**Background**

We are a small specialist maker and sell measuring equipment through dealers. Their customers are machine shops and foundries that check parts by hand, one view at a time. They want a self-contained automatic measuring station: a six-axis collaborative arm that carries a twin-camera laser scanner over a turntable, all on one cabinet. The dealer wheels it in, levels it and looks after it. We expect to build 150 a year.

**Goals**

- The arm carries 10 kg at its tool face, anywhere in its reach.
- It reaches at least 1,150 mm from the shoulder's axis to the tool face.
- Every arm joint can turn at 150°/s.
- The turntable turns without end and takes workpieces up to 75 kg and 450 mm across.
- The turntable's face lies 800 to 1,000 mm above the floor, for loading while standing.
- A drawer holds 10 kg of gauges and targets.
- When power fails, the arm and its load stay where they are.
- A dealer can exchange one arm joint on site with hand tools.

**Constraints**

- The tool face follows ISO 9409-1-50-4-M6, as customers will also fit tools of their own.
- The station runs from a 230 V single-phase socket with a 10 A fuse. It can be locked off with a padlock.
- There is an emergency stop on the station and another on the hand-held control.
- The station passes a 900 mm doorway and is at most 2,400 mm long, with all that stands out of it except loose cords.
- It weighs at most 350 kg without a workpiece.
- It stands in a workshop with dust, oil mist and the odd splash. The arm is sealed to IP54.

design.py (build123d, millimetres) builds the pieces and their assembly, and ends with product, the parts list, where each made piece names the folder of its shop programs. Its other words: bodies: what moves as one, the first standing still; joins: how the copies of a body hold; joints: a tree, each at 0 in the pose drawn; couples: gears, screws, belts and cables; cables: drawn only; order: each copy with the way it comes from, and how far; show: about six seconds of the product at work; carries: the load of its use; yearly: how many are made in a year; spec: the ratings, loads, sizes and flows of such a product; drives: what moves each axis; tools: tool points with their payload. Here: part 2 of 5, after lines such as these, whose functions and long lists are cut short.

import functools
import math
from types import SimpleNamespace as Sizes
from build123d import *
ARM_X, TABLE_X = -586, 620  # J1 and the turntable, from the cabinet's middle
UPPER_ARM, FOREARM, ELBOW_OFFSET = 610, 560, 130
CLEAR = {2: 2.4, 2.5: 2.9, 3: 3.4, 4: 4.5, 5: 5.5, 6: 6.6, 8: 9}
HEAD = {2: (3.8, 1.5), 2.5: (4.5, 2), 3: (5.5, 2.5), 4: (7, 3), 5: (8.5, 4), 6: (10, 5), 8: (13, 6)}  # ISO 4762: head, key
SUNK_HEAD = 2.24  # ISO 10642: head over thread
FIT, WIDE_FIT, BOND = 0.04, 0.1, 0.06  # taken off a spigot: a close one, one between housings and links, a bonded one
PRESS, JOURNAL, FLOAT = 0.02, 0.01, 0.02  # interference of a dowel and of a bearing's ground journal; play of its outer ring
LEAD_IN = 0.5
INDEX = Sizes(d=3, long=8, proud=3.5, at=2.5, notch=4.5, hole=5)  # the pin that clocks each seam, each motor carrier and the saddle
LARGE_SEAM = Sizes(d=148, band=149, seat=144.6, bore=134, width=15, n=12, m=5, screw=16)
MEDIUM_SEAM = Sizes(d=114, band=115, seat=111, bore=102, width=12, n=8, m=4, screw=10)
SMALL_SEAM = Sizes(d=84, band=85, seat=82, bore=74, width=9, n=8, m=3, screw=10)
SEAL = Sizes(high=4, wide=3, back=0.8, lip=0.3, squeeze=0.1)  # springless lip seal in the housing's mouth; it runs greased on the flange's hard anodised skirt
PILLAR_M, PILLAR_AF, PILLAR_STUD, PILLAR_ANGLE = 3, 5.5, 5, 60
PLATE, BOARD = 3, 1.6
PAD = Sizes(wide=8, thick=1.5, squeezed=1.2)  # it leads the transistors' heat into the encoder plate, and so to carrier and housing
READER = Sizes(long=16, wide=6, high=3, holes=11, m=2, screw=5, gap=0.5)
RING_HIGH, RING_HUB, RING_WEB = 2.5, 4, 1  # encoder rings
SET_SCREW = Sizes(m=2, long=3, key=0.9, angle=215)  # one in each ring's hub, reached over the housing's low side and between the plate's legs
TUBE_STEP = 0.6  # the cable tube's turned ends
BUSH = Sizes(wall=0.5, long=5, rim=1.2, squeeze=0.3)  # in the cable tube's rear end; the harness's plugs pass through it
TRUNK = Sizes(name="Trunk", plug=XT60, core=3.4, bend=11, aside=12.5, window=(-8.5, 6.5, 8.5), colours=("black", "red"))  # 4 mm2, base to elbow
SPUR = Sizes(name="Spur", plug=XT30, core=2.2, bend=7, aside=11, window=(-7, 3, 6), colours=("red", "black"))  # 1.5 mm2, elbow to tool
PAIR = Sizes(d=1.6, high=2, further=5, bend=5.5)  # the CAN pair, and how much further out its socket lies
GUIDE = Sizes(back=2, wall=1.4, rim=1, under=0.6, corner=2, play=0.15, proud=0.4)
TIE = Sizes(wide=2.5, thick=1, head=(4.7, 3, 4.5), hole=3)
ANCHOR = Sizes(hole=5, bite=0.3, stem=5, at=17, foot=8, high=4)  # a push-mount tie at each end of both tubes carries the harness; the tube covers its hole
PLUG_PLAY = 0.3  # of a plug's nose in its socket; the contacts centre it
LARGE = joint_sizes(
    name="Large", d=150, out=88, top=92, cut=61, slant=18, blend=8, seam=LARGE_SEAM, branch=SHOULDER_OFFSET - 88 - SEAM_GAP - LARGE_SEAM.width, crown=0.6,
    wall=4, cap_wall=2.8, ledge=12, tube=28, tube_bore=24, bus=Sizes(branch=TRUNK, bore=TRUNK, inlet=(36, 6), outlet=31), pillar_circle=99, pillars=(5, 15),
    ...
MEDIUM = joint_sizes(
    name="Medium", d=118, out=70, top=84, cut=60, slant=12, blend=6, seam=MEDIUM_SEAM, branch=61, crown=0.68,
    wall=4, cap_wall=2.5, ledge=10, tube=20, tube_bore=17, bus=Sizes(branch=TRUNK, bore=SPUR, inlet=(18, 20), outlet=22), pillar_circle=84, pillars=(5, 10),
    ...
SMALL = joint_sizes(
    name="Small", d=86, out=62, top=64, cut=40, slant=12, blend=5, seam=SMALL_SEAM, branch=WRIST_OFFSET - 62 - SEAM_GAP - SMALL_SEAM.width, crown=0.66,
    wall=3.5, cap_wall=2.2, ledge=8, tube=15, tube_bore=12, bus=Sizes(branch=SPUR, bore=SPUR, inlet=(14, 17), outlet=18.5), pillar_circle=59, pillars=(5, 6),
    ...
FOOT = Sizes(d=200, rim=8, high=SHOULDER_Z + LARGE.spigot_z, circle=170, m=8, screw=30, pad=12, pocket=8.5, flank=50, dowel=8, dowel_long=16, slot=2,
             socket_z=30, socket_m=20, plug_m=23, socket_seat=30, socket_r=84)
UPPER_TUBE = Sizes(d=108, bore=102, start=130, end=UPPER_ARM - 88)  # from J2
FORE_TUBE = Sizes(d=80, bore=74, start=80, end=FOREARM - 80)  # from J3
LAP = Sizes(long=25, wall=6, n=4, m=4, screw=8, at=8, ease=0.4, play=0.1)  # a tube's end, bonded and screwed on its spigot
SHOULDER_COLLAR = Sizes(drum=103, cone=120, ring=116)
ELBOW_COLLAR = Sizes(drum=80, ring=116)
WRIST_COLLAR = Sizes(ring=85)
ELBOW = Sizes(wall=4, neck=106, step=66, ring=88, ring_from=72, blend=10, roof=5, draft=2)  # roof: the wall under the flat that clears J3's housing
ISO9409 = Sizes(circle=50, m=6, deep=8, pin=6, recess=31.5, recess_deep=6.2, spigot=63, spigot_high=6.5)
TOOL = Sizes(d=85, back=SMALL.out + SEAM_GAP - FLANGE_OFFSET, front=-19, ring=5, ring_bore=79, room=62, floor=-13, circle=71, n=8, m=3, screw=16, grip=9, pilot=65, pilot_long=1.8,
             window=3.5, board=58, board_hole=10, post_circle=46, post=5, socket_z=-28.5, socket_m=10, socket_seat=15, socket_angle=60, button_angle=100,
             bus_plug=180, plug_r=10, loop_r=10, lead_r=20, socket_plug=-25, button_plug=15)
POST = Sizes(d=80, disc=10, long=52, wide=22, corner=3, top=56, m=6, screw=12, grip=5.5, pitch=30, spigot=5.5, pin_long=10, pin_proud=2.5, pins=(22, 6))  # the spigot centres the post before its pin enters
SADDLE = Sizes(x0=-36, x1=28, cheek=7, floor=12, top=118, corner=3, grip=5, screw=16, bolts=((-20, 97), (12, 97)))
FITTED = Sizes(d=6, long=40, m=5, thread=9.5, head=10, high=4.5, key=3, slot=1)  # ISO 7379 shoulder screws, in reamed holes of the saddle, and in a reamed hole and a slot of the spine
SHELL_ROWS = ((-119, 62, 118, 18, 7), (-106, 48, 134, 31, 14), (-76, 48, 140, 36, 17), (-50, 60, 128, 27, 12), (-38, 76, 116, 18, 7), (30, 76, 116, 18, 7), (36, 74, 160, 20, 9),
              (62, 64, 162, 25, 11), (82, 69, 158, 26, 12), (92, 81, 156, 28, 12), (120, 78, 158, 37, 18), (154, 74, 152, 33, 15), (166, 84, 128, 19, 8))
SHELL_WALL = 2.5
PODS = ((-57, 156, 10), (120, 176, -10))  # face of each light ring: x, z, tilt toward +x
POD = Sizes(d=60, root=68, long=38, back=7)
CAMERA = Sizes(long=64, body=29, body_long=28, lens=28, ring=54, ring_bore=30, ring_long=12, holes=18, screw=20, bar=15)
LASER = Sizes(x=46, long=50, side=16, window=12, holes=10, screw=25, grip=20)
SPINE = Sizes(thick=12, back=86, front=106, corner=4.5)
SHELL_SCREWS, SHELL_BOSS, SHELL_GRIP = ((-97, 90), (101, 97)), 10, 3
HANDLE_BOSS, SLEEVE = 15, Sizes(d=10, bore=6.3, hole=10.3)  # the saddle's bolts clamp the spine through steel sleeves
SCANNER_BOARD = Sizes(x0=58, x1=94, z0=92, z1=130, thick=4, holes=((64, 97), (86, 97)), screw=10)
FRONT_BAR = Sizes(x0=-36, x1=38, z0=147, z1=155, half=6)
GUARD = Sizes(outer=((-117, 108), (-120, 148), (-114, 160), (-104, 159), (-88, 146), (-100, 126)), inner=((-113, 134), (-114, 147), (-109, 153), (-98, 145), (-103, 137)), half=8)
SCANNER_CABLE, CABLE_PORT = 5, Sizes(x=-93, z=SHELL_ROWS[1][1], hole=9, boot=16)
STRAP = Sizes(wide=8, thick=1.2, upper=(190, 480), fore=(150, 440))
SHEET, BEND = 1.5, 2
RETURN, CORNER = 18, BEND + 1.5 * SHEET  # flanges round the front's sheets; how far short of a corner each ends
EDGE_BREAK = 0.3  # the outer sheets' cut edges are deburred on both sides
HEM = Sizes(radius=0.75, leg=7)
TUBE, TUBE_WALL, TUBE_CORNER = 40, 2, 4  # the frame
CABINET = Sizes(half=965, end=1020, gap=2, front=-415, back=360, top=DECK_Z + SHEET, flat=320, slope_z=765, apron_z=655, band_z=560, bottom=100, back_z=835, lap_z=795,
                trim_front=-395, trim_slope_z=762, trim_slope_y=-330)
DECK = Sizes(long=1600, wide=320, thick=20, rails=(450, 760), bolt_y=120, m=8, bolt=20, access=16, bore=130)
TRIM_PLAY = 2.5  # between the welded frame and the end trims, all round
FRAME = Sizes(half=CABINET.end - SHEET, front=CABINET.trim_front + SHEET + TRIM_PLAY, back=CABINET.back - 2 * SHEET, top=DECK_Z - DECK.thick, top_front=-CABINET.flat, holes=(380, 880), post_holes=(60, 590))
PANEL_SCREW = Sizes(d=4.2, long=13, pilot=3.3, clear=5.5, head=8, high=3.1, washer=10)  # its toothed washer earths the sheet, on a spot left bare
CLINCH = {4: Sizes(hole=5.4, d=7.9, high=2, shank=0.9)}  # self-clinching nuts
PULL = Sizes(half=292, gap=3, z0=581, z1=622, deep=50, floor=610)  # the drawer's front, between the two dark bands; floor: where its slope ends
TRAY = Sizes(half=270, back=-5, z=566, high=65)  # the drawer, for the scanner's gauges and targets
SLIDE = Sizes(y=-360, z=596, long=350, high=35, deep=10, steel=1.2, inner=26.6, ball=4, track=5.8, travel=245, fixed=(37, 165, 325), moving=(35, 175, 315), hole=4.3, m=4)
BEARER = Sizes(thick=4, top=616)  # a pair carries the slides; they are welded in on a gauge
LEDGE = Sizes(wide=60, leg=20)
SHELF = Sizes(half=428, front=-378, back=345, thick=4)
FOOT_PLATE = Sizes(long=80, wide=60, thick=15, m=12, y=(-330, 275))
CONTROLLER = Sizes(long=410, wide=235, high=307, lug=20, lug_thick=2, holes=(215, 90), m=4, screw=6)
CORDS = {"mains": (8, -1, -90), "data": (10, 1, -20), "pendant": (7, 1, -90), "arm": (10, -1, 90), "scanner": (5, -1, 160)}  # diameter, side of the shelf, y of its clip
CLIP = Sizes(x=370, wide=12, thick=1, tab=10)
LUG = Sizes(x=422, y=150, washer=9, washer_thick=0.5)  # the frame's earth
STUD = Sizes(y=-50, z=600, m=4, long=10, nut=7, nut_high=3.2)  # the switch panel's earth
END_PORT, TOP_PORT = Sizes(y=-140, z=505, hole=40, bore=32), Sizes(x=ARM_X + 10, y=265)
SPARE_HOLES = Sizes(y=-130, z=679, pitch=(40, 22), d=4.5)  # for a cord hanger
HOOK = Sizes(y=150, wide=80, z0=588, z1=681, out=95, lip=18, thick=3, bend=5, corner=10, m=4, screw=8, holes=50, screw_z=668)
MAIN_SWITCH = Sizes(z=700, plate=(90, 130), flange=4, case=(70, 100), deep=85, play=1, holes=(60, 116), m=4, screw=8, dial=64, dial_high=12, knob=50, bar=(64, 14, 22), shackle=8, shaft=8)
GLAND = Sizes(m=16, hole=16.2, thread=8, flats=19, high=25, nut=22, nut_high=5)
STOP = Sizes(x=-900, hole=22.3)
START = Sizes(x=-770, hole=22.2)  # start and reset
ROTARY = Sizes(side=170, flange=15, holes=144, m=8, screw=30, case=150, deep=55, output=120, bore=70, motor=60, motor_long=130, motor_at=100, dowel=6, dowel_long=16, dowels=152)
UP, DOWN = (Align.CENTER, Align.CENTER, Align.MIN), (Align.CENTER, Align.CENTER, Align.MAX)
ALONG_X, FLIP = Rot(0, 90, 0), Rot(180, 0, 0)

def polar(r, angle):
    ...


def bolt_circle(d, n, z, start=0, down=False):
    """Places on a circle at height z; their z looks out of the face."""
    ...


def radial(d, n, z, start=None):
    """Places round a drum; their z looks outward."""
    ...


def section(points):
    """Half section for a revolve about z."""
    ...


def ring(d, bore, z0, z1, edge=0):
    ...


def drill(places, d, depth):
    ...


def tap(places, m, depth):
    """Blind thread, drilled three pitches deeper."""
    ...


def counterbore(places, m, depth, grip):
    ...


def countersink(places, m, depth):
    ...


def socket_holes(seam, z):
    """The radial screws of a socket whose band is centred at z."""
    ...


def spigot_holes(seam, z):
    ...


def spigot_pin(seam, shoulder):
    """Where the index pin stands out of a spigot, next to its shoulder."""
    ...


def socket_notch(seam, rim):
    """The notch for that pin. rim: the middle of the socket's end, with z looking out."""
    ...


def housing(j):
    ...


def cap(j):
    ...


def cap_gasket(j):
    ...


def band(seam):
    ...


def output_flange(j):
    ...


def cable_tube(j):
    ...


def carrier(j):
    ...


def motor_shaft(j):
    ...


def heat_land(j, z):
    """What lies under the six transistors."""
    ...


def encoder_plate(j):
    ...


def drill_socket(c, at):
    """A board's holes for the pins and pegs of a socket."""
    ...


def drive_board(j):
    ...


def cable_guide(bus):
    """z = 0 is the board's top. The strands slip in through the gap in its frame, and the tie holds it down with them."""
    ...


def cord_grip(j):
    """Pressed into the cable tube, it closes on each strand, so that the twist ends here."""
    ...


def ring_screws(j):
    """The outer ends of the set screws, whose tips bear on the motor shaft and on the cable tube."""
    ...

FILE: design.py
def output_ring(j):
    """Its hub runs in a bearing of the encoder plate, which keeps track and reader centred on each other."""
    bore, disc, collar_d, journal, foot = j.tube - TUBE_STEP, 2 * j.tracks[1] + 6, j.steady.bore + j.steady.land, j.steady.bore + JOURNAL, j.track_z - RING_HIGH
    with BuildPart() as part:
        revolve(section([(bore, foot), (disc, foot), (disc, j.track_z), (collar_d, j.track_z), (collar_d, j.plate_z, LEAD_IN), (journal, j.plate_z), (journal, j.tube_end, 0.3), (bore, j.tube_end)]), Axis.Z)
        drill([ring_screws(j)[1] * Pos(0, 0, 2)], SET_SCREW.m, SET_SCREW.long + 3)
    return part.part


def make_set_screw():
    with BuildPart() as part:
        revolve(section([(0, -SET_SCREW.long), (SET_SCREW.m, -SET_SCREW.long, 0.25), (SET_SCREW.m, 0), (0, 0)]), Axis.Z)
        with BuildSketch():
            RegularPolygon(SET_SCREW.key / 2, 6, major_radius=False)
        extrude(amount=-0.4 * SET_SCREW.long, mode=Mode.SUBTRACT)
    return part.part


def thermal_pad(j):
    with BuildPart() as part:
        extrude(heat_land(j, j.land_z), PAD.thick)
    return part.part


def tie_loop(wide, z0, z1):
    """A tie's strap round what lies between z0 and z1."""
    with BuildSketch(Plane.YZ) as loop:
        with Locations((0, (z0 + z1) / 2)):
            RectangleRounded(wide + 2 * TIE.thick, z1 - z0 + 2 * TIE.thick, TIE.thick)
            Rectangle(wide, z1 - z0, mode=Mode.SUBTRACT)
    return loop.sketch


def cable_tie(bus):
    """Through the drive board and over guide and harness, with its head at the side; z = 0 is the board's top."""
    half, top = bus.window[2], bus.plug.rows[0] + bus.core / 2 - GUIDE.proud / 2
    with BuildPart() as part:
        extrude(tie_loop(2 * half, -BOARD, top), TIE.wide / 2, both=True)
        with Locations((0, half, top + TIE.thick)):
            Box(*TIE.head, align=(Align.CENTER, Align.MIN, Align.MAX))
    return part.part


def anchor_tie(bus):
    """A tie on a ribbed stem; z = 0 is the wall, and z looks into the tube."""
    a = ANCHOR
    ribs = [corner for z in range(-a.stem, 0) for corner in ((a.hole - 1.5, z), (a.hole + a.bite, z + 0.5), (a.hole + a.bite, z + 1))]
    with BuildPart() as part:
        revolve(section([(0, -a.stem), *ribs, (a.foot, 0.4), (a.foot, 1), (a.hole, 1), (a.hole, a.high), (0, a.high)]), Axis.Z)
        extrude(tie_loop(2 * bus.core + PAIR.d, a.high, a.high + bus.core), TIE.wide / 2, both=True)
    return part.part


def contacts(c):
    """y and z of a plug's contacts, row by row."""
    return [((k - (c.ways - 1) / 2) * c.pitch, z) for z in c.rows for k in range(c.ways)]


def plug_socket(c):
    """Right-angle socket; its pins are drawn down to the board's face."""
    with BuildPart() as part:
        Box(c.long, c.wide, c.high, align=(Align.MAX, Align.CENTER, Align.MIN))
        for y, z in contacts(c)[:c.ways * len(c.pins)]:
            behind = c.pins[c.rows.index(z)] + c.pin / 2
            with Locations((-behind, y, z + c.pin / 2)):
                Box(behind - c.long, c.pin, c.pin, align=(Align.MIN, Align.CENTER, Align.MAX))
                Box(c.pin, c.pin, z + c.pin / 2, align=(Align.MIN, Align.CENTER, Align.MAX))
        extrude(plug_nose(c, 0), -c.enter, mode=Mode.SUBTRACT)
    return part.part


def plug_nose(c, play):
    """Two cut corners key it."""
    with BuildSketch(Plane.YZ) as nose:
        with Locations((0, c.high / 2)):
            Rectangle(c.wide - 2 * c.wall - play, c.high - 2 * c.wall - play)
        chamfer(nose.vertices().group_by(Axis.X)[0], c.high / 5)
    return nose.sketch


def lead_plug(c, wire):
    with BuildPart() as part:
        with Locations((0, 0, c.high / 2)):
            Box(c.tail, c.wide, c.high - 2 * WIDE_FIT, align=(Align.MIN, Align.CENTER, Align.CENTER))
        extrude(plug_nose(c, PLUG_PLAY), -c.enter)
        if c.cups:
            with Locations(*[Pos(c.tail, y, z) * ALONG_X for y, z in contacts(c)]):
                Cylinder(0.75 * wire, c.cups, align=UP)
        drill([Pos(c.tail + c.cups, y, z) * ALONG_X for y, z in contacts(c)], wire, 1)
        if c.latch:
            with Locations((c.tail, 0, c.high + c.latch)):
                Box(c.tail + c.enter / 2, c.latch, c.latch / 3, align=(Align.MAX, Align.CENTER, Align.MAX))
            with Locations((c.tail / 3, 0, c.high + c.latch)):
                Box(c.latch / 3, c.latch, 2 * c.latch, align=DOWN)
    return part.part


def sleeve(d, bore, long):
    with BuildPart() as part:
        revolve(ring(d, bore, 0, long, long / 10), Axis.Z)
    return part.part


def make_encoder_reader():
    with BuildPart() as part:
        Box(READER.wide, READER.long, READER.high, align=DOWN)
        drill([Pos(0, side * READER.holes / 2) for side in (-1, 1)], READER.m, READER.high)
    return part.part


def seam_seal(j):
    """Its back lies on the seat's floor, and its lip looks outward."""
    d, lip, back = j.seal_seat + SEAL.squeeze, j.skirt - 2 * SEAL.lip, SEAL.wide - SEAL.back
    with BuildPart() as part:
        revolve(section([(d - 2.4, 0), (d, 0), (d, SEAL.wide), (j.skirt + 2, SEAL.wide), (lip, 0.6), (lip + 0.8, 0.2), (j.skirt + 2.8, back), (d - 2.4, back)]), Axis.Z)
    return part.part


def cable_bush(j):
    barrel, bore = j.tube_bore + BUSH.squeeze, j.tube_bore - 2 * BUSH.wall
    with BuildPart() as part:
        revolve(section([(bore, -BUSH.long), (barrel, -BUSH.long, 0.3), (barrel, 0), (j.tube - 1, 0), (j.tube - 1, BUSH.rim), (bore, BUSH.rim, LEAD_IN)]), Axis.Z)
    return part.part


def pillar(long):
    with BuildPart() as part:
        with BuildSketch():
            RegularPolygon(PILLAR_AF / 2, 6, major_radius=False, rotation=30)
        extrude(amount=long)
        Cylinder(PILLAR_M / 2, PILLAR_STUD, align=DOWN)
        drill([Pos(0, 0, long)], PILLAR_M, min(PILLAR_STUD, long - 1))
    return part.part


def screw(standard, m, long):
    """ISO 4762 cap head, ISO 7380 button head or ISO 10642 countersunk, with its hexagon socket."""
    head, key = HEAD[m]
    shank = [(0, -long), (0.8 * m, -long), (m, 0.1 * m - long)]
    if standard == "ISO4762":
        top, outline = m, [(m, 0), (head, 0), (head, m, 0.1 * m)]
    elif standard == "ISO7380":
        top, key, outline = 0.55 * m, 0.65 * m, [(m, 0), (1.9 * m, 0), (1.9 * m, 0.1 * m), (1.5 * m, 0.38 * m), (0.85 * m, 0.55 * m)]
    else:
        top, key, outline = 0, 0.62 * m, [(m, (1 - SUNK_HEAD) * m / 2), (SUNK_HEAD * m, 0)]
    with BuildPart() as part:
        revolve(section([*shank, *outline, (0, top)]), Axis.Z)
        with BuildSketch(Plane.XY.offset(top)):
            RegularPolygon(key / 2, 6, major_radius=False)
        extrude(amount=-0.45 * m, mode=Mode.SUBTRACT)
    return part.part


SIZES = {j.name: j for j in (LARGE, MEDIUM, SMALL)}


def make_large_housing():
    return housing(LARGE)


def make_large_cap():
    return cap(LARGE)


def make_large_cap_gasket():
    return cap_gasket(LARGE)


def make_large_output_flange():
    return output_flange(LARGE)


def make_large_cable_tube():
    return cable_tube(LARGE)


def make_large_motor_carrier():
    return carrier(LARGE)


def make_large_motor_shaft():
    return motor_shaft(LARGE)


def make_large_encoder_plate():
    return encoder_plate(LARGE)


def make_large_drive_board():
    return drive_board(LARGE)


def make_large_cord_grip():
    return cord_grip(LARGE)


def make_large_band():
    return band(LARGE_SEAM)


def make_medium_housing():
    return housing(MEDIUM)


def make_medium_cap():
    return cap(MEDIUM)


def make_medium_cap_gasket():
    return cap_gasket(MEDIUM)


def make_medium_output_flange():
    return output_flange(MEDIUM)


def make_medium_cable_tube():
    return cable_tube(MEDIUM)


def make_medium_motor_carrier():
    return carrier(MEDIUM)


def make_medium_motor_shaft():
    return motor_shaft(MEDIUM)


def make_medium_encoder_plate():
    return encoder_plate(MEDIUM)


def make_medium_drive_board():
    return drive_board(MEDIUM)


def make_medium_cord_grip():
    return cord_grip(MEDIUM)


def make_medium_band():
    return band(MEDIUM_SEAM)


def make_small_housing():
    return housing(SMALL)


def make_small_cap():
    return cap(SMALL)


def make_small_cap_gasket():
    return cap_gasket(SMALL)


def make_small_output_flange():
    return output_flange(SMALL)


def make_small_cable_tube():
    return cable_tube(SMALL)


def make_small_motor_carrier():
    return carrier(SMALL)


def make_small_motor_shaft():
    return motor_shaft(SMALL)


def make_small_encoder_plate():
    return encoder_plate(SMALL)


def make_small_drive_board():
    return drive_board(SMALL)


def make_small_cord_grip():
    return cord_grip(SMALL)


def make_small_band():
    return band(SMALL_SEAM)


def make_trunk_guide():
    return cable_guide(TRUNK)


def make_spur_guide():
    return cable_guide(SPUR)


# ================================================================ foot and links
def foot_outline():
    seat = FOOT.high - LARGE_SEAM.width
    return [(LARGE_SEAM.bore, 0, LEAD_IN), (FOOT.d, 0, LEAD_IN), (FOOT.d, FOOT.rim), (LARGE_SEAM.band, seat), (LARGE_SEAM.seat, seat), (LARGE_SEAM.seat, FOOT.high), (LARGE_SEAM.bore, FOOT.high, LEAD_IN)]


def foot_bolts(z):
    return bolt_circle(FOOT.circle, 4, z, 45)


def foot_dowels(z, down=False):
    return bolt_circle(FOOT.circle, 2, z, 0, down)


def foot_pocket(reach=40):
    """Flank's end, root's ends and flank's end of a bolt pocket, about its bolt; x points outward."""
    root, way = polar(FOOT.pocket, 90 + FOOT.flank), polar(reach, FOOT.flank)
    far = (root[0] + way[0], root[1] + way[1])
    return far, root, (root[0], -root[1]), (far[0], -far[1])


FOOT_SOCKET = radial(2 * FOOT.socket_r, 1, FOOT.socket_z, 90)[0]
FOOT_SEAM = socket_holes(LARGE_SEAM, FOOT.high - LARGE_SEAM.width / 2)


def make_foot():
    a, b, c, d = foot_pocket()
    with BuildPart() as part:
        revolve(section(foot_outline()), Axis.Z)
        with BuildSketch(mode=Mode.PRIVATE) as pocket:
            with BuildLine():
                Polyline(c, d, a, b)
                ThreePointArc(b, (-FOOT.pocket, 0), c)
            make_face()
        with BuildSketch(Plane.XY.offset(FOOT.pad)):
            with PolarLocations(FOOT.circle / 2, 4, 45):
                add(pocket.sketch)
        extrude(amount=FOOT.high, dir=(0, 0, 1), mode=Mode.SUBTRACT)
        drill(foot_bolts(FOOT.pad), CLEAR[FOOT.m], FOOT.pad)
        hole, slot = foot_dowels(0, True)
        drill([hole], FOOT.dowel, FOOT.dowel_long / 2 + 1)
        with BuildSketch():  # the second dowel only clocks the foot
            with Locations(tuple(slot.position)):
                SlotCenterToCenter(FOOT.slot, FOOT.dowel + FLOAT)
        extrude(amount=FOOT.dowel_long / 2 + 1, mode=Mode.SUBTRACT)
        drill([FOOT_SOCKET * Pos(0, 0, 20)], FOOT.socket_seat, 20)
        drill([FOOT_SOCKET], FOOT.socket_m, 20)
        countersink(FOOT_SEAM, LARGE_SEAM.m, 7)
        socket_notch(LARGE_SEAM, Pos(0, 0, FOOT.high))
    return part.part


def lap_d(tube):
    """A tube's ends are bored to this."""
    return tube.bore + LAP.ease


def lap_holes(d, z):
    return radial(d, LAP.n, z, 90)


def collar_outline(seam, branch, tube, outside, bore):
    """z is the distance from the joint's axis. outside: the corners between band and tube."""
    start, rim, spigot, lap, shoulder = branch + 0.5, branch + seam.width, seam.bore - WIDE_FIT, lap_d(tube) - LAP.play, outside[-1][1]
    inner = tube.bore - 2 * LAP.wall
    return [(bore[0][0] if bore else inner, start, LEAD_IN), (spigot, start, LEAD_IN), (spigot, rim), (outside[0][0], rim, 0.3), *outside, (lap, shoulder), (lap, shoulder + LAP.long, 1),
            (inner, shoulder + LAP.long, LEAD_IN), *([(inner, shoulder - 4), *bore] if bore else [])]


COLLARS = {
    "shoulder": (LARGE, UPPER_TUBE, [(LARGE_SEAM.d, SHOULDER_COLLAR.drum), (SHOULDER_COLLAR.ring, SHOULDER_COLLAR.cone), (SHOULDER_COLLAR.ring, UPPER_TUBE.start, LEAD_IN)],
                 [(LARGE_SEAM.bore - 22, SHOULDER_COLLAR.drum + 4)]),
    "elbow": (MEDIUM, UPPER_TUBE, [(MEDIUM_SEAM.d - 2, ELBOW_COLLAR.drum), (ELBOW_COLLAR.ring, ELBOW_COLLAR.drum + 2), (ELBOW_COLLAR.ring, UPPER_ARM - UPPER_TUBE.end, LEAD_IN)], []),
    "wrist": (SMALL, FORE_TUBE, [(SMALL_SEAM.d - 1, FOREARM - FORE_TUBE.end - 9), (WRIST_COLLAR.ring, FOREARM - FORE_TUBE.end - 8), (WRIST_COLLAR.ring, FOREARM - FORE_TUBE.end, LEAD_IN)], [])}


def collar_holes(which):
    """Threads for the socket's screws, and for the tube's."""
    j, tube, outside, _ = COLLARS[which]
    return spigot_holes(j.seam, j.branch + j.seam.width / 2), lap_holes(lap_d(tube) - LAP.play, outside[-1][1] + LAP.at)


def anchor_hole(tube, shoulder, angle):
    return radial(lap_d(tube) - LAP.play, 1, shoulder + ANCHOR.at, angle)[0]


def anchor_seat(tube, hole):
    """The inner end of that hole, with z looking into the tube."""
    return hole * Pos(0, 0, tube.bore / 2 - LAP.wall - (lap_d(tube) - LAP.play) / 2) * FLIP


def collar_anchor(which):
    """On the side of the joint's cap."""
    _, tube, outside, _ = COLLARS[which]
    return anchor_hole(tube, outside[-1][1], 180)


def collar_pin(j):
    return spigot_pin(j.seam, j.branch + j.seam.width)


def collar(which):
    j, tube, outside, bore = COLLARS[which]
    seam_screws, tube_screws = collar_holes(which)
    with BuildPart() as part:
        revolve(section(collar_outline(j.seam, j.branch, tube, outside, bore)), Axis.Z)
        drill(seam_screws, j.seam.m, 13)
        drill(tube_screws, LAP.m, LAP.wall + 2)
        drill(collar_pin(j), INDEX.d - PRESS, 13)
        drill([collar_anchor(which)], ANCHOR.hole, LAP.wall + 2)
    return part.part


def make_shoulder_collar():
    return collar("shoulder")


def make_elbow_collar():
    return collar("elbow")


def make_wrist_collar():
    return collar("wrist")


def tube_outline(tube):
    lap, deep = lap_d(tube), LAP.long + 2
    return [(lap, tube.start, 0.3), (tube.d, tube.start, 0.3), (tube.d, tube.end, 0.3), (lap, tube.end, 0.3), (lap, tube.end - deep), (tube.bore, tube.end - deep), (tube.bore, tube.start + deep), (lap, tube.start + deep)]


def tube_holes(tube):
    return lap_holes(tube.d, tube.start + LAP.at) + lap_holes(tube.d, tube.end - LAP.at)


def arm_tube(tube):
    with BuildPart() as part:
        revolve(section(tube_outline(tube)), Axis.Z)
        countersink(tube_holes(tube), LAP.m, 4)
    return part.part


def make_upper_arm_tube():
    return arm_tube(UPPER_TUBE)


def make_forearm_tube():
    return arm_tube(FORE_TUBE)


ELBOW_RIM = ELBOW_OFFSET + MEDIUM.spigot_z  # the elbow's socket ends here; z points to J3, x along the forearm
ELBOW_SEAT = ELBOW_RIM - MEDIUM_SEAM.width
ELBOW_SEAM = socket_holes(MEDIUM_SEAM, ELBOW_RIM - MEDIUM_SEAM.width / 2)
ELBOW_LAP = [ALONG_X * at for at in lap_holes(lap_d(FORE_TUBE) - LAP.play, FORE_TUBE.start + LAP.at)]
ELBOW_ANCHOR = ALONG_X * anchor_hole(FORE_TUBE, FORE_TUBE.start, 0)


def elbow_skin():
    r = MEDIUM_SEAM.d / 2
    with BuildPart() as part:
        with BuildSketch(Plane.XZ):
            with BuildLine():
                Polyline((r, 0), (r, ELBOW_SEAT + 30), (0, ELBOW_SEAT + 30), (0, -r))
                RadiusArc((0, -r), (r, 0), -r)
            make_face()
        revolve(axis=Axis.Z)
        with Locations(ALONG_X):
            Cone(r - 1.5, ELBOW.neck / 2, ELBOW.step, align=UP)
        with Locations(Pos(ELBOW.step, 0, 0) * ALONG_X):
            Cone(ELBOW.neck / 2, ELBOW.ring / 2, ELBOW.ring_from - ELBOW.step, align=UP)
    return part.part


def elbow_roof(z):
    """All that lies above a ridge at z, which falls off to both sides of the parting by the draft."""
    wide, fall = MEDIUM_SEAM.d, MEDIUM_SEAM.d * math.tan(math.radians(ELBOW.draft))
    with BuildSketch(Plane.YZ) as roof:
        Polygon((-wide, z - fall), (0, z), (wide, z - fall), (wide, wide), (-wide, wide), align=None)
    return roof.sketch


def elbow_room(stock=0, out=0):
    """The neck's core is flattened under the band's shoulder, so that the wall goes on there."""
    r, inner = MEDIUM_SEAM.bore / 2 - 1.5, FORE_TUBE.bore / 2 - LAP.wall
    with BuildPart() as room:
        with BuildSketch():
            Polygon((0, 0), (FORE_TUBE.start + LAP.long + out, 0), (FORE_TUBE.start + LAP.long + out, inner), (ELBOW.ring_from + 4, inner), (ELBOW.step - 4, ELBOW.neck / 2 - ELBOW.wall - 0.5), (0, r + 0.5), align=None)
        revolve(axis=Axis.X)
        extrude(elbow_roof(ELBOW_SEAT - ELBOW.roof), FORE_TUBE.start, mode=Mode.SUBTRACT)
        with BuildSketch(Plane.XZ):
            with BuildLine():
                Polyline((r + 2, 0), (r + 2, ELBOW_SEAT - 9), (r - stock / 2, ELBOW_SEAT - 5), (r - stock / 2, ELBOW_RIM + out), (0, ELBOW_RIM + out), (0, -r - 2))
                RadiusArc((0, -r - 2), (r + 2, 0), -r - 2)
            make_face()
        revolve(axis=Axis.Z)
    return room.part


def make_elbow():
    lap = lap_d(FORE_TUBE) - LAP.play
    with BuildPart() as part:
        add(elbow_skin())
        with Locations((0, 0, ELBOW_SEAT)):
            Cylinder(MEDIUM_SEAM.d, 40, align=UP, mode=Mode.SUBTRACT)
            Cylinder(MEDIUM_SEAM.seat / 2, MEDIUM_SEAM.width, align=UP)
        with Locations(Pos(ELBOW.ring_from, 0, 0) * ALONG_X):
            Cylinder(ELBOW.ring / 2, FORE_TUBE.start - ELBOW.ring_from, align=UP)
            Cylinder(lap / 2, FORE_TUBE.start + LAP.long - ELBOW.ring_from, align=UP)
        add(elbow_room(), mode=Mode.SUBTRACT)
        revolve(section([(0, ELBOW_SEAT - 9), (MEDIUM_SEAM.bore, ELBOW_SEAT - 9), (MEDIUM_SEAM.bore, ELBOW_RIM - LEAD_IN), (MEDIUM_SEAM.bore + 2 * LEAD_IN, ELBOW_RIM), (0, ELBOW_RIM)]), Axis.Z, mode=Mode.SUBTRACT)
        countersink(ELBOW_SEAM, MEDIUM_SEAM.m, 6)
        socket_notch(MEDIUM_SEAM, Pos(0, 0, ELBOW_RIM))
        drill(ELBOW_LAP, LAP.m, LAP.wall + 2)
        drill([ELBOW_ANCHOR], ANCHOR.hole, LAP.wall + 2)
    return part.part


# ================================================================ tool end
TOOL_RIM, TOOL_SEAT = Pos(0, 0, TOOL.back) * FLIP, TOOL.back + SMALL_SEAM.width
TOOL_SEAM = socket_holes(SMALL_SEAM, TOOL.back + SMALL_SEAM.width / 2)
TOOL_PORTS = [radial(TOOL.d - 3, 1, TOOL.socket_z, angle)[0] for angle in (TOOL.socket_angle, TOOL.button_angle)]
TOOL_BOARD_Z = TOOL.floor - TOOL.post
TOOL_INLET = Rot(0, 0, TOOL.bus_plug) * Pos(TOOL.plug_r, 0, TOOL_BOARD_Z - BOARD) * Rot(0, 180, 0)


def tool_screws(z):
    return bolt_circle(TOOL.circle, TOOL.n, z, 35)


def tool_posts(z):
    return bolt_circle(TOOL.post_circle, 2, z, 80, down=True)


def iso_holes(z):
    return bolt_circle(ISO9409.circle, 4, z, 45)


def iso_pin(z, down=False):
    return bolt_circle(ISO9409.circle, 1, z, 0, down)


def tool_windows():
    return radial(TOOL.ring_bore - 0.2, 8, (TOOL.front + TOOL.floor) / 2, 12.5)


def tool_body_outline():
    return [(SMALL_SEAM.bore, TOOL.back, LEAD_IN), (SMALL_SEAM.seat, TOOL.back), (SMALL_SEAM.seat, TOOL_SEAT), (TOOL.d, TOOL_SEAT, 0.3), (TOOL.d, TOOL.front, 0.3), (TOOL.pilot, TOOL.front, 0.3),
            (TOOL.pilot, TOOL.front - TOOL.pilot_long - 0.2), (TOOL.room, TOOL.front - TOOL.pilot_long - 0.2), (TOOL.room, TOOL_SEAT + 1), (SMALL_SEAM.bore, TOOL_SEAT + 1)]


def make_tool_body():
    with BuildPart() as part:
        revolve(section(tool_body_outline()), Axis.Z)
        countersink(TOOL_SEAM, SMALL_SEAM.m, 5)
        socket_notch(SMALL_SEAM, TOOL_RIM)
        tap(tool_screws(TOOL.front), TOOL.m, TOOL.screw - TOOL.grip + 1)
        drill([at * Pos(0, 0, 5) for at in TOOL_PORTS], TOOL.socket_seat, 5)
        drill(TOOL_PORTS, TOOL.socket_m, 12)
    return part.part


def tool_flange_outline():
    neck, rim, face, rear = TOOL.ring_bore - 0.2, TOOL.front + TOOL.ring + 0.1, -ISO9409.spigot_high, TOOL.front - TOOL.pilot_long
    return [(0, TOOL.floor), (TOOL.room, TOOL.floor), (TOOL.room, rear), (TOOL.pilot - WIDE_FIT, rear, 0.3), (TOOL.pilot - WIDE_FIT, TOOL.front),
            (neck, TOOL.front, 0.3), (neck, rim), (TOOL.d, rim), (TOOL.d, face, 2), (ISO9409.spigot - 0.02, face),
            (ISO9409.spigot - 0.02, 0, 1), (ISO9409.recess, 0, 1), (ISO9409.recess, -ISO9409.recess_deep), (0, -ISO9409.recess_deep)]


def make_tool_flange():
    with BuildPart() as part:
        revolve(section(tool_flange_outline()), Axis.Z)
        tap(iso_holes(0), ISO9409.m, ISO9409.deep)
        drill(iso_pin(0), ISO9409.pin, ISO9409.recess_deep + 1)
        counterbore(tool_screws(-ISO9409.spigot_high), TOOL.m, -ISO9409.spigot_high - TOOL.front, TOOL.grip)
        tap(tool_posts(TOOL.floor), PILLAR_M, PILLAR_STUD + 1)
        drill(tool_windows(), TOOL.window, 10)  # the lamps shine through these into the ring
    return part.part


def light_ring_outline():
    return [(TOOL.ring_bore, TOOL.front), (TOOL.d, TOOL.front, 0.3), (TOOL.d, TOOL.front + TOOL.ring, 0.3), (TOOL.ring_bore, TOOL.front + TOOL.ring)]


def make_light_ring():
    with BuildPart() as part:
        revolve(section(light_ring_outline()), Axis.Z)
    return part.part


def make_tool_board():
    with BuildPart() as part:
        with BuildSketch():
            Circle(TOOL.board / 2)
            Circle(TOOL.board_hole / 2, mode=Mode.SUBTRACT)
        extrude(amount=BOARD)
        drill(tool_posts(0), 3.2, BOARD)
        drill_socket(SPUR.plug, Pos(0, 0, BOARD - TOOL_BOARD_Z) * TOOL_INLET)
    return part.part


def panel_socket(m, flange, out, tail, bore):
    """A round connector that screws into a wall."""
    with BuildPart() as part:
        revolve(section([(0, -tail), (m, -tail, LEAD_IN), (m, 0), (flange, 0), (flange, out / 3, LEAD_IN), (bore + 3, out / 3), (bore + 3, out, 0.3), (bore, out), (bore, out / 3), (0, out / 3)]), Axis.Z)
    return part.part


def make_tool_socket():
    return panel_socket(TOOL.socket_m, 13, 6, 9, 8)


def make_teach_button():
    with BuildPart() as part:
        revolve(section([(0, -9), (TOOL.socket_m, -9, LEAD_IN), (TOOL.socket_m, 0), (13, 0), (13, 2.5, LEAD_IN), (9, 2.5), (9, 3.5, LEAD_IN), (0, 3.5)]), Axis.Z)
    return part.part


def make_base_socket():
    return panel_socket(FOOT.socket_m, 28, 24, 14, 20)


def make_base_plug():
    with BuildPart() as part:
        revolve(section([(0, 8), (19.8, 8), (19.8, 24), (FOOT.plug_m, 24), (FOOT.plug_m, 14), (28, 14, LEAD_IN), (28, 38, 1), (22, 38), (22, 58), (14, 66), (0, 66)]), Axis.Z)
    return part.part


def dowel(d, long):
    with BuildPart() as part:
        revolve(ring(d, 0, 0, long, d / 10), Axis.Z)
    return part.part


# ================================================================ scanner and bracket
HANDLE = SHELL_ROWS[4][3]
CHEEK = HANDLE + 0.1


def post_top_holes(z):
    return [Pos(side * POST.pitch / 2, 0, z) for side in (-1, 1)]


def post_pins(down=False):
    return [Pos(side * POST.pins[0], POST.pins[1], POST.top) * (FLIP if down else Pos()) for side in (-1, 1)]


def post_outline():
    return [(0, -POST.spigot), (ISO9409.recess - FIT, -POST.spigot, LEAD_IN), (ISO9409.recess - FIT, 0), (POST.d, 0, LEAD_IN), (POST.d, POST.disc), (0, POST.disc)]


def make_bracket_post():
    with BuildPart() as part:
        revolve(section(post_outline()), Axis.Z)
        with BuildSketch(Plane.XY.offset(POST.disc)):
            RectangleRounded(POST.long, POST.wide, POST.corner)
        extrude(amount=POST.top - POST.disc)
        counterbore(iso_holes(POST.disc), POST.m, POST.disc, POST.grip)
        drill(iso_pin(0, True), ISO9409.pin - PRESS, POST.pin_long - POST.pin_proud + 1)
        drill(post_pins(), INDEX.d - PRESS, INDEX.hole)
        tap(post_top_holes(POST.top), POST.m, SADDLE.screw - SADDLE.grip + 2)
    return part.part


def saddle_bolts(y):
    return [Pos(x, y, z) * Rot(-90, 0, 0) for x, z in SADDLE.bolts]


def make_bracket_saddle():
    floor = POST.top + SADDLE.floor
    with BuildPart() as part:
        with BuildSketch(Plane.YZ.offset(SADDLE.x0)) as outline:
            with Locations((0, POST.top)):
                Rectangle(2 * (CHEEK + SADDLE.cheek), SADDLE.top - POST.top, align=(Align.CENTER, Align.MIN))
            with Locations((0, floor)):
                RectangleRounded(2 * CHEEK, 100, SADDLE.corner, align=(Align.CENTER, Align.MIN), mode=Mode.SUBTRACT)
        extrude(amount=SADDLE.x1 - SADDLE.x0)
        counterbore(post_top_holes(floor), POST.m, SADDLE.floor, SADDLE.grip)
        drill(post_pins(True), INDEX.d + FLOAT, INDEX.hole)
        drill(saddle_bolts(CHEEK + SADDLE.cheek), FITTED.d, SADDLE.cheek)
        drill(saddle_bolts(-CHEEK), FITTED.m, SADDLE.cheek)
    return part.part

def make_shoulder_screw():
    s, tip = FITTED, -FITTED.long - FITTED.thread
    with BuildPart() as part:
        revolve(section([(0, tip), (s.m, tip, LEAD_IN), (s.m, -s.long), (s.d - FLOAT, -s.long, 0.3), (s.d - FLOAT, 0), (s.head, 0), (s.head, s.high, LEAD_IN), (0, s.high)]), Axis.Z)
        with BuildSketch(Plane.XY.offset(s.high)):
            RegularPolygon(s.key / 2, 6, major_radius=False)
        extrude(amount=-s.high / 2, mode=Mode.SUBTRACT)
    return part.part


POD_PLACES = [Pos(x, 0, z) * Rot(0, tilt, 0) for x, z, tilt in PODS]
LASER_PLACE = Pos(LASER.x, 0, SPINE.front)
PORT_PLACE = Pos(CABLE_PORT.x, 0, CABLE_PORT.z) * FLIP


def shell_body(wall):
    """The faceted housing with its two pods; wall is taken off all round."""
    rims = []
    for k, (x, z0, z1, half, bevel) in enumerate(SHELL_ROWS):
        x += wall * {0: 1, 4: -0.5, 5: 1, 6: 1, len(SHELL_ROWS) - 1: -1}.get(k, 0)
        z0, z1, half, bevel = z0 + wall, z1 - wall, half - wall, bevel - 0.5 * wall
        corners = [(half - bevel, z0), (half, z0 + 1.4 * bevel), (half, z1 - 1.4 * bevel), (half - bevel, z1)]
        with BuildSketch(Plane.YZ.offset(x)) as rim:
            Polygon(*corners, *[(-y, z) for y, z in corners[::-1]], align=None)
        rims.append(rim.sketch.face())
    with BuildPart() as body:
        loft(rims, ruled=True)
        with Locations(*[at * Pos(0, 0, -POD.back + wall) for at in POD_PLACES]):
            Cone(POD.root / 2 - wall, POD.d / 2 - wall, POD.long, align=DOWN)
    return body.part


@functools.cache
def shell():
    outside = shell_body(0)
    with BuildPart() as room:
        add(shell_body(SHELL_WALL))
        for spots, d in ((SHELL_SCREWS, SHELL_BOSS), (SADDLE.bolts, HANDLE_BOSS)):  # bosses that bear on the spine
            with Locations(*[Pos(x, side * SPINE.thick / 2, z) * Rot(-90 * side, 0, 0) for x, z in spots for side in (-1, 1)]):
                Cylinder(d / 2, 50, align=UP, mode=Mode.SUBTRACT)
    with BuildPart() as part:
        add(outside)
        with Locations(((FRONT_BAR.x0 + FRONT_BAR.x1) / 2, 0, (FRONT_BAR.z0 + FRONT_BAR.z1) / 2 - 4)):
            Box(FRONT_BAR.x1 - FRONT_BAR.x0, 2 * FRONT_BAR.half, FRONT_BAR.z1 - FRONT_BAR.z0, rotation=(0, -5, 0))
        with BuildSketch(Plane.XZ):
            Polygon(*GUARD.outer, align=None)
            Polygon(*GUARD.inner, align=None, mode=Mode.SUBTRACT)
        extrude(amount=GUARD.half, both=True)
        add(room.part, mode=Mode.SUBTRACT)
        drill(POD_PLACES, CAMERA.ring + 1, CAMERA.ring_long + 1)
        drill([LASER_PLACE * Pos(0, 0, LASER.long + 10)], LASER.window, 12)
        drill([PORT_PLACE * Pos(0, 0, 6)], CABLE_PORT.hole, 12)
        drill(saddle_bolts(CHEEK), SLEEVE.hole, 2 * CHEEK)
        for side in (-1, 1):
            counterbore(shell_screws(side, 50), 3, 50 - SPINE.thick / 2, SHELL_GRIP)
    return part.part


def shell_screws(side, y):
    return [Pos(x, side * y, z) * Rot(-90 * side, 0, 0) for x, z in SHELL_SCREWS]


def make_near_shell():
    with BuildPart() as part:
        add(shell())
        split(bisect_by=Plane.XZ, keep=Keep.BOTTOM)
    return part.part


def make_far_shell():
    with BuildPart() as part:
        add(make_near_shell())
        mirror(about=Plane.XZ, mode=Mode.REPLACE)
    return part.part


def camera_holes(at, z):
    return [at * Pos(side * CAMERA.holes / 2, 0, z) * FLIP for side in (-1, 1)]


def laser_holes(z):
    return [LASER_PLACE * Pos(side * LASER.holes / 2, 0, z) * FLIP for side in (-1, 1)]


def spine_face():
    """The bar that keeps cameras and lasers in line, in the x-z plane."""
    def spot(pod, x, z):
        p = (POD_PLACES[pod] * Pos(x, 0, z - CAMERA.long)).position
        return p.X, p.Z
    low = -CAMERA.bar
    with BuildSketch() as face:
        Polygon(spot(0, -36, 0), spot(0, -36, low), spot(0, 19, low), (-36, SPINE.back), (100, SPINE.back), spot(1, -22, low), spot(1, 19, low), spot(1, 19, 0), spot(1, -22, 0), (96, SPINE.front),
                (-34, SPINE.front), spot(0, 22, 0), align=None)
        fillet(face.vertices(), SPINE.corner)
    return face.sketch


def spine_holes(spots):
    return [Pos(x, SPINE.thick / 2, z) * Rot(-90, 0, 0) for x, z in spots]


def make_optical_spine():
    hole, slot = SADDLE.bolts
    with BuildPart() as part:
        with BuildSketch(Plane.XZ):
            add(spine_face())
        extrude(amount=SPINE.thick / 2, both=True)
        drill(spine_holes(SHELL_SCREWS + SCANNER_BOARD.holes), 3, SPINE.thick)
        drill(spine_holes([hole]), FITTED.d, SPINE.thick)
        with BuildSketch(Plane.XZ):  # the second shoulder screw only clocks the spine
            with Locations(slot):
                SlotCenterToCenter(FITTED.slot, FITTED.d)
        extrude(amount=SPINE.thick / 2, both=True, mode=Mode.SUBTRACT)
        for at in POD_PLACES:
            drill(camera_holes(at, -CAMERA.long - CAMERA.bar), CLEAR[3], CAMERA.bar)
        drill(laser_holes(-LASER.grip), CLEAR[3], LASER.grip)
    return part.part


def make_camera():
    with BuildPart() as part:
        with Locations((0, 0, -CAMERA.long)):
            Box(CAMERA.body, CAMERA.body, CAMERA.body_long, align=UP)
            chamfer(part.edges().filter_by(Axis.Z), 2)
        revolve(section([(0, CAMERA.body_long - CAMERA.long), (CAMERA.lens - 4, CAMERA.body_long - CAMERA.long), (CAMERA.lens - 4, -28), (CAMERA.lens, -28), (CAMERA.lens, -CAMERA.ring_long),
                         (CAMERA.ring_bore, -CAMERA.ring_long), (CAMERA.ring_bore, -2), (CAMERA.lens - 4, -2), (CAMERA.lens - 8, -5), (0, -4)]), Axis.Z)
        drill(camera_holes(Pos(), -CAMERA.long), 3, 6.5)
    return part.part


def make_camera_light():
    with BuildPart() as part:
        revolve(section([(CAMERA.ring_bore, -CAMERA.ring_long), (CAMERA.ring, -CAMERA.ring_long), (CAMERA.ring, 0, 1.5), (CAMERA.ring - 6, 0), (CAMERA.ring - 6, -2), (CAMERA.ring_bore, -2)]), Axis.Z)
        with Locations((0, 0, -2)):
            with PolarLocations((CAMERA.ring + CAMERA.ring_bore - 6) / 4, 10):  # the lamps
                Cone(2.5, 1.5, 2, align=UP)
    return part.part


def make_laser_group():
    with BuildPart() as part:
        Box(LASER.side, LASER.side, LASER.long - 6, align=UP)
        Cylinder(LASER.window / 2 - 0.5, LASER.long + 3, align=UP)
        drill([Pos(side * LASER.holes / 2, 0) * FLIP for side in (-1, 1)], 3, 6.5)
    return part.part


def scanner_board_holes(y):
    return [Pos(x, y, z) * Rot(-90, 0, 0) for x, z in SCANNER_BOARD.holes]


def make_scanner_board():
    b = SCANNER_BOARD
    with BuildPart() as part:
        with Locations((b.x0, SPINE.thick / 2, b.z0)):
            Box(b.x1 - b.x0, b.thick, b.z1 - b.z0, align=Align.MIN)
        drill(scanner_board_holes(SPINE.thick / 2 + b.thick), CLEAR[3], b.thick)
    return part.part


def make_spacer_sleeve():
    with BuildPart() as part:
        revolve(ring(SLEEVE.d, SLEEVE.bore, 0, HANDLE - SPINE.thick / 2, 0.3), Axis.Z)
    return part.part


def make_cable_boot():
    p = CABLE_PORT
    with BuildPart() as part:
        revolve(section([(SCANNER_CABLE, -6.5), (p.hole + 3, -6.5), (p.hole + 3, -SHELL_WALL), (p.hole + 0.2, -SHELL_WALL), (p.hole + 0.2, 0), (p.hole + 3, 0), (SCANNER_CABLE + 2, p.boot), (SCANNER_CABLE, p.boot)]), Axis.Z)
    return part.part


def cable_strap(tube):
    """A band round the tube with an eye for the scanner's cable."""
    eye = (tube.d + SCANNER_CABLE) / 2 + STRAP.thick
    with BuildPart() as part:
        with BuildSketch():
            Circle(tube.d / 2 + STRAP.thick)
            with Locations((eye, 0)):
                Circle(SCANNER_CABLE / 2 + STRAP.thick + 0.4)
                Circle(SCANNER_CABLE / 2 + 0.1, mode=Mode.SUBTRACT)
            Circle(tube.d / 2, mode=Mode.SUBTRACT)
        extrude(amount=STRAP.wide / 2, both=True)
    return part.part


# ================================================================ cabinet and turntable
def folded(corners, thick=SHEET, bend=BEND):
    """Section of a bent sheet. corners: its outer face, with the metal to the right of the way they run."""
    ways = [(Vector(b) - Vector(a)).normalized() for a, b in zip(corners, corners[1:])]
    inward = [Vector(w.Y, -w.X) for w in ways]
    inner = [Vector(p) + (a + b) * (thick / (1 + a.dot(b))) for p, a, b in zip(corners, inward[:1] + inward, inward + inward[-1:])]
    with BuildSketch() as face:
        Polygon(*[(p.X, p.Y) for p in inner], *corners[::-1], align=None)
        for k in range(1, len(corners) - 1):
            to_right = ways[k - 1].cross(ways[k]).Z < 0
            for p, r in ((corners[k], bend + thick * to_right), (inner[k], bend + thick * (not to_right))):
                fillet(face.vertices().sort_by_distance(p)[0], r)
    return face.sketch


def tray(folds, half, leg, flange=RETURN):
    """A bent sheet, one leg of which has a flange at each end too."""
    start, end = Vector(0, *folds[leg]), Vector(0, *folds[leg + 1])
    along = (end - start).normalized()
    across = Plane(start + along * CORNER, x_dir=(1, 0, 0), z_dir=-along)
    with BuildPart() as part:
        extrude(Plane.YZ * folded(folds), half - CORNER, both=True)
        extrude(across * folded([(-half, -flange), (-half, 0), (half, 0), (half, -flange)]), (end - start).length - 2 * CORNER, dir=along)
    return part.part


def break_edges(sheet):
    """Both sides of every cut edge so far. The holes for screws and clinch nuts follow, and stay square."""
    across = [edge for edge in sheet.edges() if abs(edge.length - SHEET) < 1e-4]
    cut = [face for face in sheet.faces() if any(edge in across for edge in face.edges())]
    chamfer([edge for face in cut for edge in face.edges() if edge not in across], EDGE_BREAK)


C = CABINET
POST_Z, TRIM_TOP, TRIM_BACK = C.bottom + TUBE, FRAME.top + TRIM_PLAY + SHEET, FRAME.back + TRIM_PLAY + SHEET
SILL_Y, PULL_Y, PULL_ROOF = FRAME.front + TUBE - TUBE_CORNER, C.front + PULL.deep, C.apron_z - C.gap - SHEET
TOP_FOLDS = [(C.front + RETURN, C.apron_z), (C.front, C.apron_z), (C.front, C.slope_z), (-C.flat, C.top), (C.flat, C.top), (C.back, C.back_z), (C.back, C.lap_z)]
TRIM_FOLDS = [(C.trim_front, C.bottom), (C.trim_front, C.trim_slope_z), (C.trim_slope_y, TRIM_TOP), (TRIM_BACK, TRIM_TOP), (TRIM_BACK, C.bottom)]
BAND_FOLDS = [(SILL_Y, C.band_z), (C.front, C.band_z), (C.front, C.apron_z), (C.front + RETURN, C.apron_z)]
FRONT_FOLDS = [(FRAME.front - SHEET, C.bottom), (FRAME.front - SHEET, POST_Z), (C.front, POST_Z), (C.front, C.band_z), (SILL_Y, C.band_z)]
PULL_FOLDS = [(C.front, C.band_z + C.gap), (C.front, PULL.z0), (PULL_Y, PULL.floor), (PULL_Y, PULL_ROOF), (C.front + SHEET, PULL_ROOF), (C.front + SHEET, PULL.z1 + HEM.radius + SHEET)]
TRAY_FOLDS = [(TRAY.back, TRAY.z + TRAY.high), (TRAY.back, TRAY.z), (PULL_Y + SHEET, TRAY.z), (PULL_Y + SHEET, TRAY.z + TRAY.high)]
LEDGE_FOLDS = [(FRAME.back, POST_Z + LEDGE.leg), (FRAME.back, POST_Z), (FRAME.back - LEDGE.leg, POST_Z)]
HOOK_FOLDS = [(HOOK.out, HOOK.z0 + HOOK.lip), (HOOK.out - HOOK.lip, HOOK.z0), (0, HOOK.z0), (0, HOOK.z1)]
RAIL_X = [side * x for x in FRAME.holes for side in (-1, 1)]
BAND_X, BAND_HALF = (C.half + PULL.half + PULL.gap) / 2, (C.half - PULL.half - PULL.gap) / 2
TOP_RAIL_Z, LOW_RAIL_Z, MID_RAIL_Z = FRAME.top - TUBE / 2, C.bottom + TUBE / 2, C.band_z - SHEET - TUBE / 2
FRONT_Y, TOP_FRONT_Y, BACK_Y, END_X = FRAME.front + TUBE / 2, FRAME.top_front + TUBE / 2, FRAME.back - TUBE / 2, FRAME.half - TUBE / 2
TO_BACK, TO_FRONT = Rot(-90, 0, 0), Rot(90, 0, 0)
SLOPE = math.degrees(math.atan2(C.top - C.slope_z, -C.flat - C.front))
STOP_PLACE, START_PLACE = (Pos(x, (C.front - C.flat) / 2, (C.slope_z + C.top) / 2) * Rot(SLOPE, 0, 0) for x in (STOP.x, START.x))
TOP_HOLES = [(ARM_X, 0, FOOT.d + 2 * TRIM_PLAY), (TABLE_X, 0, DECK.bore), (TOP_PORT.x, TOP_PORT.y, END_PORT.hole)]
SLIDE_PLACES = [Plane((side * (TRAY.half + SLIDE.deep), SLIDE.y, SLIDE.z), x_dir=(0, -1, 0), z_dir=(-side, 0, 0)).location for side in (-1, 1)]
HOOK_SCREWS = [(HOOK.y + side * HOOK.holes / 2, HOOK.screw_z) for side in (-1, 1)]
SWITCH_SCREWS = [(x * MAIN_SWITCH.holes[0] / 2, y * MAIN_SWITCH.holes[1] / 2) for x in (-1, 1) for y in (-1, 1)]
DECK_BOLTS = [(side * x, way * DECK.bolt_y) for x in DECK.rails for side in (-1, 1) for way in (-1, 1)]
ROTARY_BOLTS = [(x * ROTARY.holes / 2, y * ROTARY.holes / 2) for x in (-1, 1) for y in (-1, 1)]
CONTROLLER_SCREWS = [(x * CONTROLLER.holes[0], y * CONTROLLER.holes[1]) for x in (-1, 1) for y in (-1, 1)]
SHELF_THREADS = CONTROLLER_SCREWS + [(side * CLIP.x, y) for _, side, y in CORDS.values()] + [(LUG.x, LUG.y)]
END_SCREWS = [(y, POST_Z + z) for y in (TOP_FRONT_Y, BACK_Y) for z in FRAME.post_holes]
# frame tubes: length, and where the holes lie from the middle
FRAME_TUBES = {"long rail": (2 * FRAME.half, RAIL_X), "post": (FRAME.top - TUBE - POST_Z, [z - (FRAME.top - TUBE - POST_Z) / 2 for z in FRAME.post_holes]),
               "short post": (MID_RAIL_Z - TUBE / 2 - POST_Z, []), "floor rail": (BACK_Y - FRONT_Y - TUBE, []), "tie rail": (2 * DECK.rails[0] - TUBE, []),
               "cross rail": (BACK_Y - TOP_FRONT_Y - TUBE, [y - (BACK_Y + TOP_FRONT_Y) / 2 for y in (-DECK.bolt_y, DECK.bolt_y)])}


def frame_holes(which):
    """Pilot holes for the panels' screws; in a cross rail, the deck's bolts and the way in for their heads."""
    top = [Pos(x, 0, TUBE / 2) for x in FRAME_TUBES[which][1]]
    if which == "cross rail":
        return [(top, CLEAR[DECK.m]), ([FLIP * at for at in top], DECK.access)]
    return [(top, PANEL_SCREW.pilot)] if top else []


def frame_tube(which):
    long = FRAME_TUBES[which][0]
    with BuildPart() as part:
        with BuildSketch(Plane.YZ):
            RectangleRounded(TUBE, TUBE, TUBE_CORNER)
            RectangleRounded(TUBE - 2 * TUBE_WALL, TUBE - 2 * TUBE_WALL, TUBE_CORNER - TUBE_WALL, mode=Mode.SUBTRACT)
        extrude(amount=long / 2, both=True)
        for places, d in frame_holes(which):
            drill(places, d, TUBE_WALL)
    return part.part


def make_long_rail():
    return frame_tube("long rail")


def make_frame_post():
    return frame_tube("post")


def make_short_post():
    return frame_tube("short post")


def make_floor_rail():
    return frame_tube("floor rail")


def make_cross_rail():
    return frame_tube("cross rail")


def make_tie_rail():
    return frame_tube("tie rail")


def bearer_holes():
    return [Pos(SLIDE.y + back, SLIDE.z, BEARER.thick) for back in SLIDE.fixed[::2]]


def make_slide_bearer():
    front, back, low, high = FRAME.front + TUBE, FRAME.back - TUBE, MID_RAIL_Z - TUBE / 2 + TUBE_CORNER, MID_RAIL_Z + TUBE / 2 - TUBE_CORNER
    with BuildPart() as part:
        with BuildSketch():
            Polygon((front, low), (back, low), (back, high), (TRAY.back, BEARER.top), (front, BEARER.top), align=None)
        extrude(amount=BEARER.thick)
        drill(bearer_holes(), SLIDE.m, BEARER.thick)
    return part.part


def make_foot_plate():
    with BuildPart() as part:
        with BuildSketch():
            RectangleRounded(FOOT_PLATE.wide, FOOT_PLATE.long, 6)
        extrude(amount=FOOT_PLATE.thick)
        drill([Pos(0, 0, FOOT_PLATE.thick)], FOOT_PLATE.m, FOOT_PLATE.thick)
    return part.part


def make_shelf():
    with BuildPart() as part:
        with BuildSketch():
            with Locations((0, (SHELF.front + SHELF.back) / 2)):
                RectangleRounded(2 * SHELF.half, SHELF.back - SHELF.front, 5)
        extrude(amount=SHELF.thick)
        drill([Pos(x, y, SHELF.thick) for x, y in SHELF_THREADS], CONTROLLER.m, SHELF.thick)
    return part.part


def deck_threads(z):
    return [Pos(x, y, z) for x, y in DECK_BOLTS] + [Pos(TABLE_X + x, y, z) for x, y in ROTARY_BOLTS] + [Pos(ARM_X, 0) * at for at in foot_bolts(z)]


def deck_dowels(z):
    return [Pos(ARM_X, 0) * at for at in foot_dowels(z)]


def rotary_dowels(z, x=0):
    return [Pos(x + side * ROTARY.dowels / 2, 0, z) for side in (-1, 1)]


def make_deck():
    with BuildPart() as part:
        with BuildSketch():
            RectangleRounded(DECK.long, DECK.wide, 15)
            with Locations((TABLE_X, 0)):
                Circle(DECK.bore / 2, mode=Mode.SUBTRACT)
        extrude(amount=DECK.thick)
        drill(deck_threads(DECK.thick), DECK.m, DECK.thick)
        drill(deck_dowels(DECK.thick), FOOT.dowel - PRESS, FOOT.dowel_long / 2 + 1)
        drill(rotary_dowels(DECK.thick, TABLE_X), ROTARY.dowel - PRESS, DECK.thick)
    return part.part


def make_top_cover():
    with BuildPart() as part:
        extrude(Plane.YZ * folded(TOP_FOLDS), C.half, both=True)
        break_edges(part)
        for x, y, d in TOP_HOLES:
            drill([Pos(x, y, C.top)], d, SHEET)
        drill([STOP_PLACE], STOP.hole, SHEET)
        drill([START_PLACE], START.hole, SHEET)
        drill([Pos(x, C.back, TOP_RAIL_Z) * TO_BACK for x in RAIL_X], PANEL_SCREW.clear, SHEET)
    return part.part


def inside(folds):
    """The face that fills a bent sheet's end."""
    with BuildSketch() as face:
        Polygon(*folds[::-1], align=None)
        fillet([face.vertices().sort_by_distance(p)[0] for p in folds[1:-1]], BEND + SHEET)
        add(folded(folds), mode=Mode.SUBTRACT)
    return face.sketch


def top_end_face():
    above, strip = FRAME.top + TRIM_PLAY, C.front + RETURN
    with BuildSketch() as face:
        add(inside(TOP_FOLDS))
        Polygon((strip, C.band_z), (C.back, C.band_z), (C.back, above), (C.trim_slope_y - C.gap, above), (strip, C.trim_slope_z), align=None, mode=Mode.SUBTRACT)
    return face.sketch


def make_top_end():
    with BuildPart() as part:
        extrude(top_end_face(), SHEET, dir=(0, 0, 1))
    return part.part


def make_end_trim():
    with BuildPart() as part:
        extrude(Plane.YZ * folded(TRIM_FOLDS), (C.end - C.half - C.gap) / 2, both=True)
        break_edges(part)
    return part.part


def end_sheet():
    with BuildPart() as part:
        extrude(inside(TRIM_FOLDS), SHEET, dir=(0, 0, 1))
        break_edges(part)
        drill([Pos(y, z, SHEET) for y, z in END_SCREWS], PANEL_SCREW.clear, SHEET)
    return part.part


def make_end_panel():
    with BuildPart() as part:
        add(end_sheet())
        drill([Pos(END_PORT.y, END_PORT.z, SHEET)], END_PORT.hole, SHEET)
        drill([Pos(y, z, SHEET) for y, z in HOOK_SCREWS], CLINCH[HOOK.m].hole, SHEET)
        with Locations((SPARE_HOLES.y, SPARE_HOLES.z, SHEET)), GridLocations(*SPARE_HOLES.pitch, 2, 2):
            Hole(SPARE_HOLES.d / 2)
    return part.part


def make_switch_panel():
    s = MAIN_SWITCH
    with BuildPart() as part:
        add(end_sheet())
        with BuildSketch(), Locations((END_PORT.y, s.z)):
            RectangleRounded(s.case[0] + s.play, s.case[1] + s.play, 5)
        extrude(amount=SHEET, mode=Mode.SUBTRACT)
        drill([Pos(END_PORT.y + y, s.z + z, SHEET) for y, z in SWITCH_SCREWS], CLINCH[s.m].hole, SHEET)
        drill([Pos(END_PORT.y, END_PORT.z, SHEET)], GLAND.hole, SHEET)
        drill([Pos(STUD.y, STUD.z, SHEET)], STUD.m, SHEET)
    return part.part
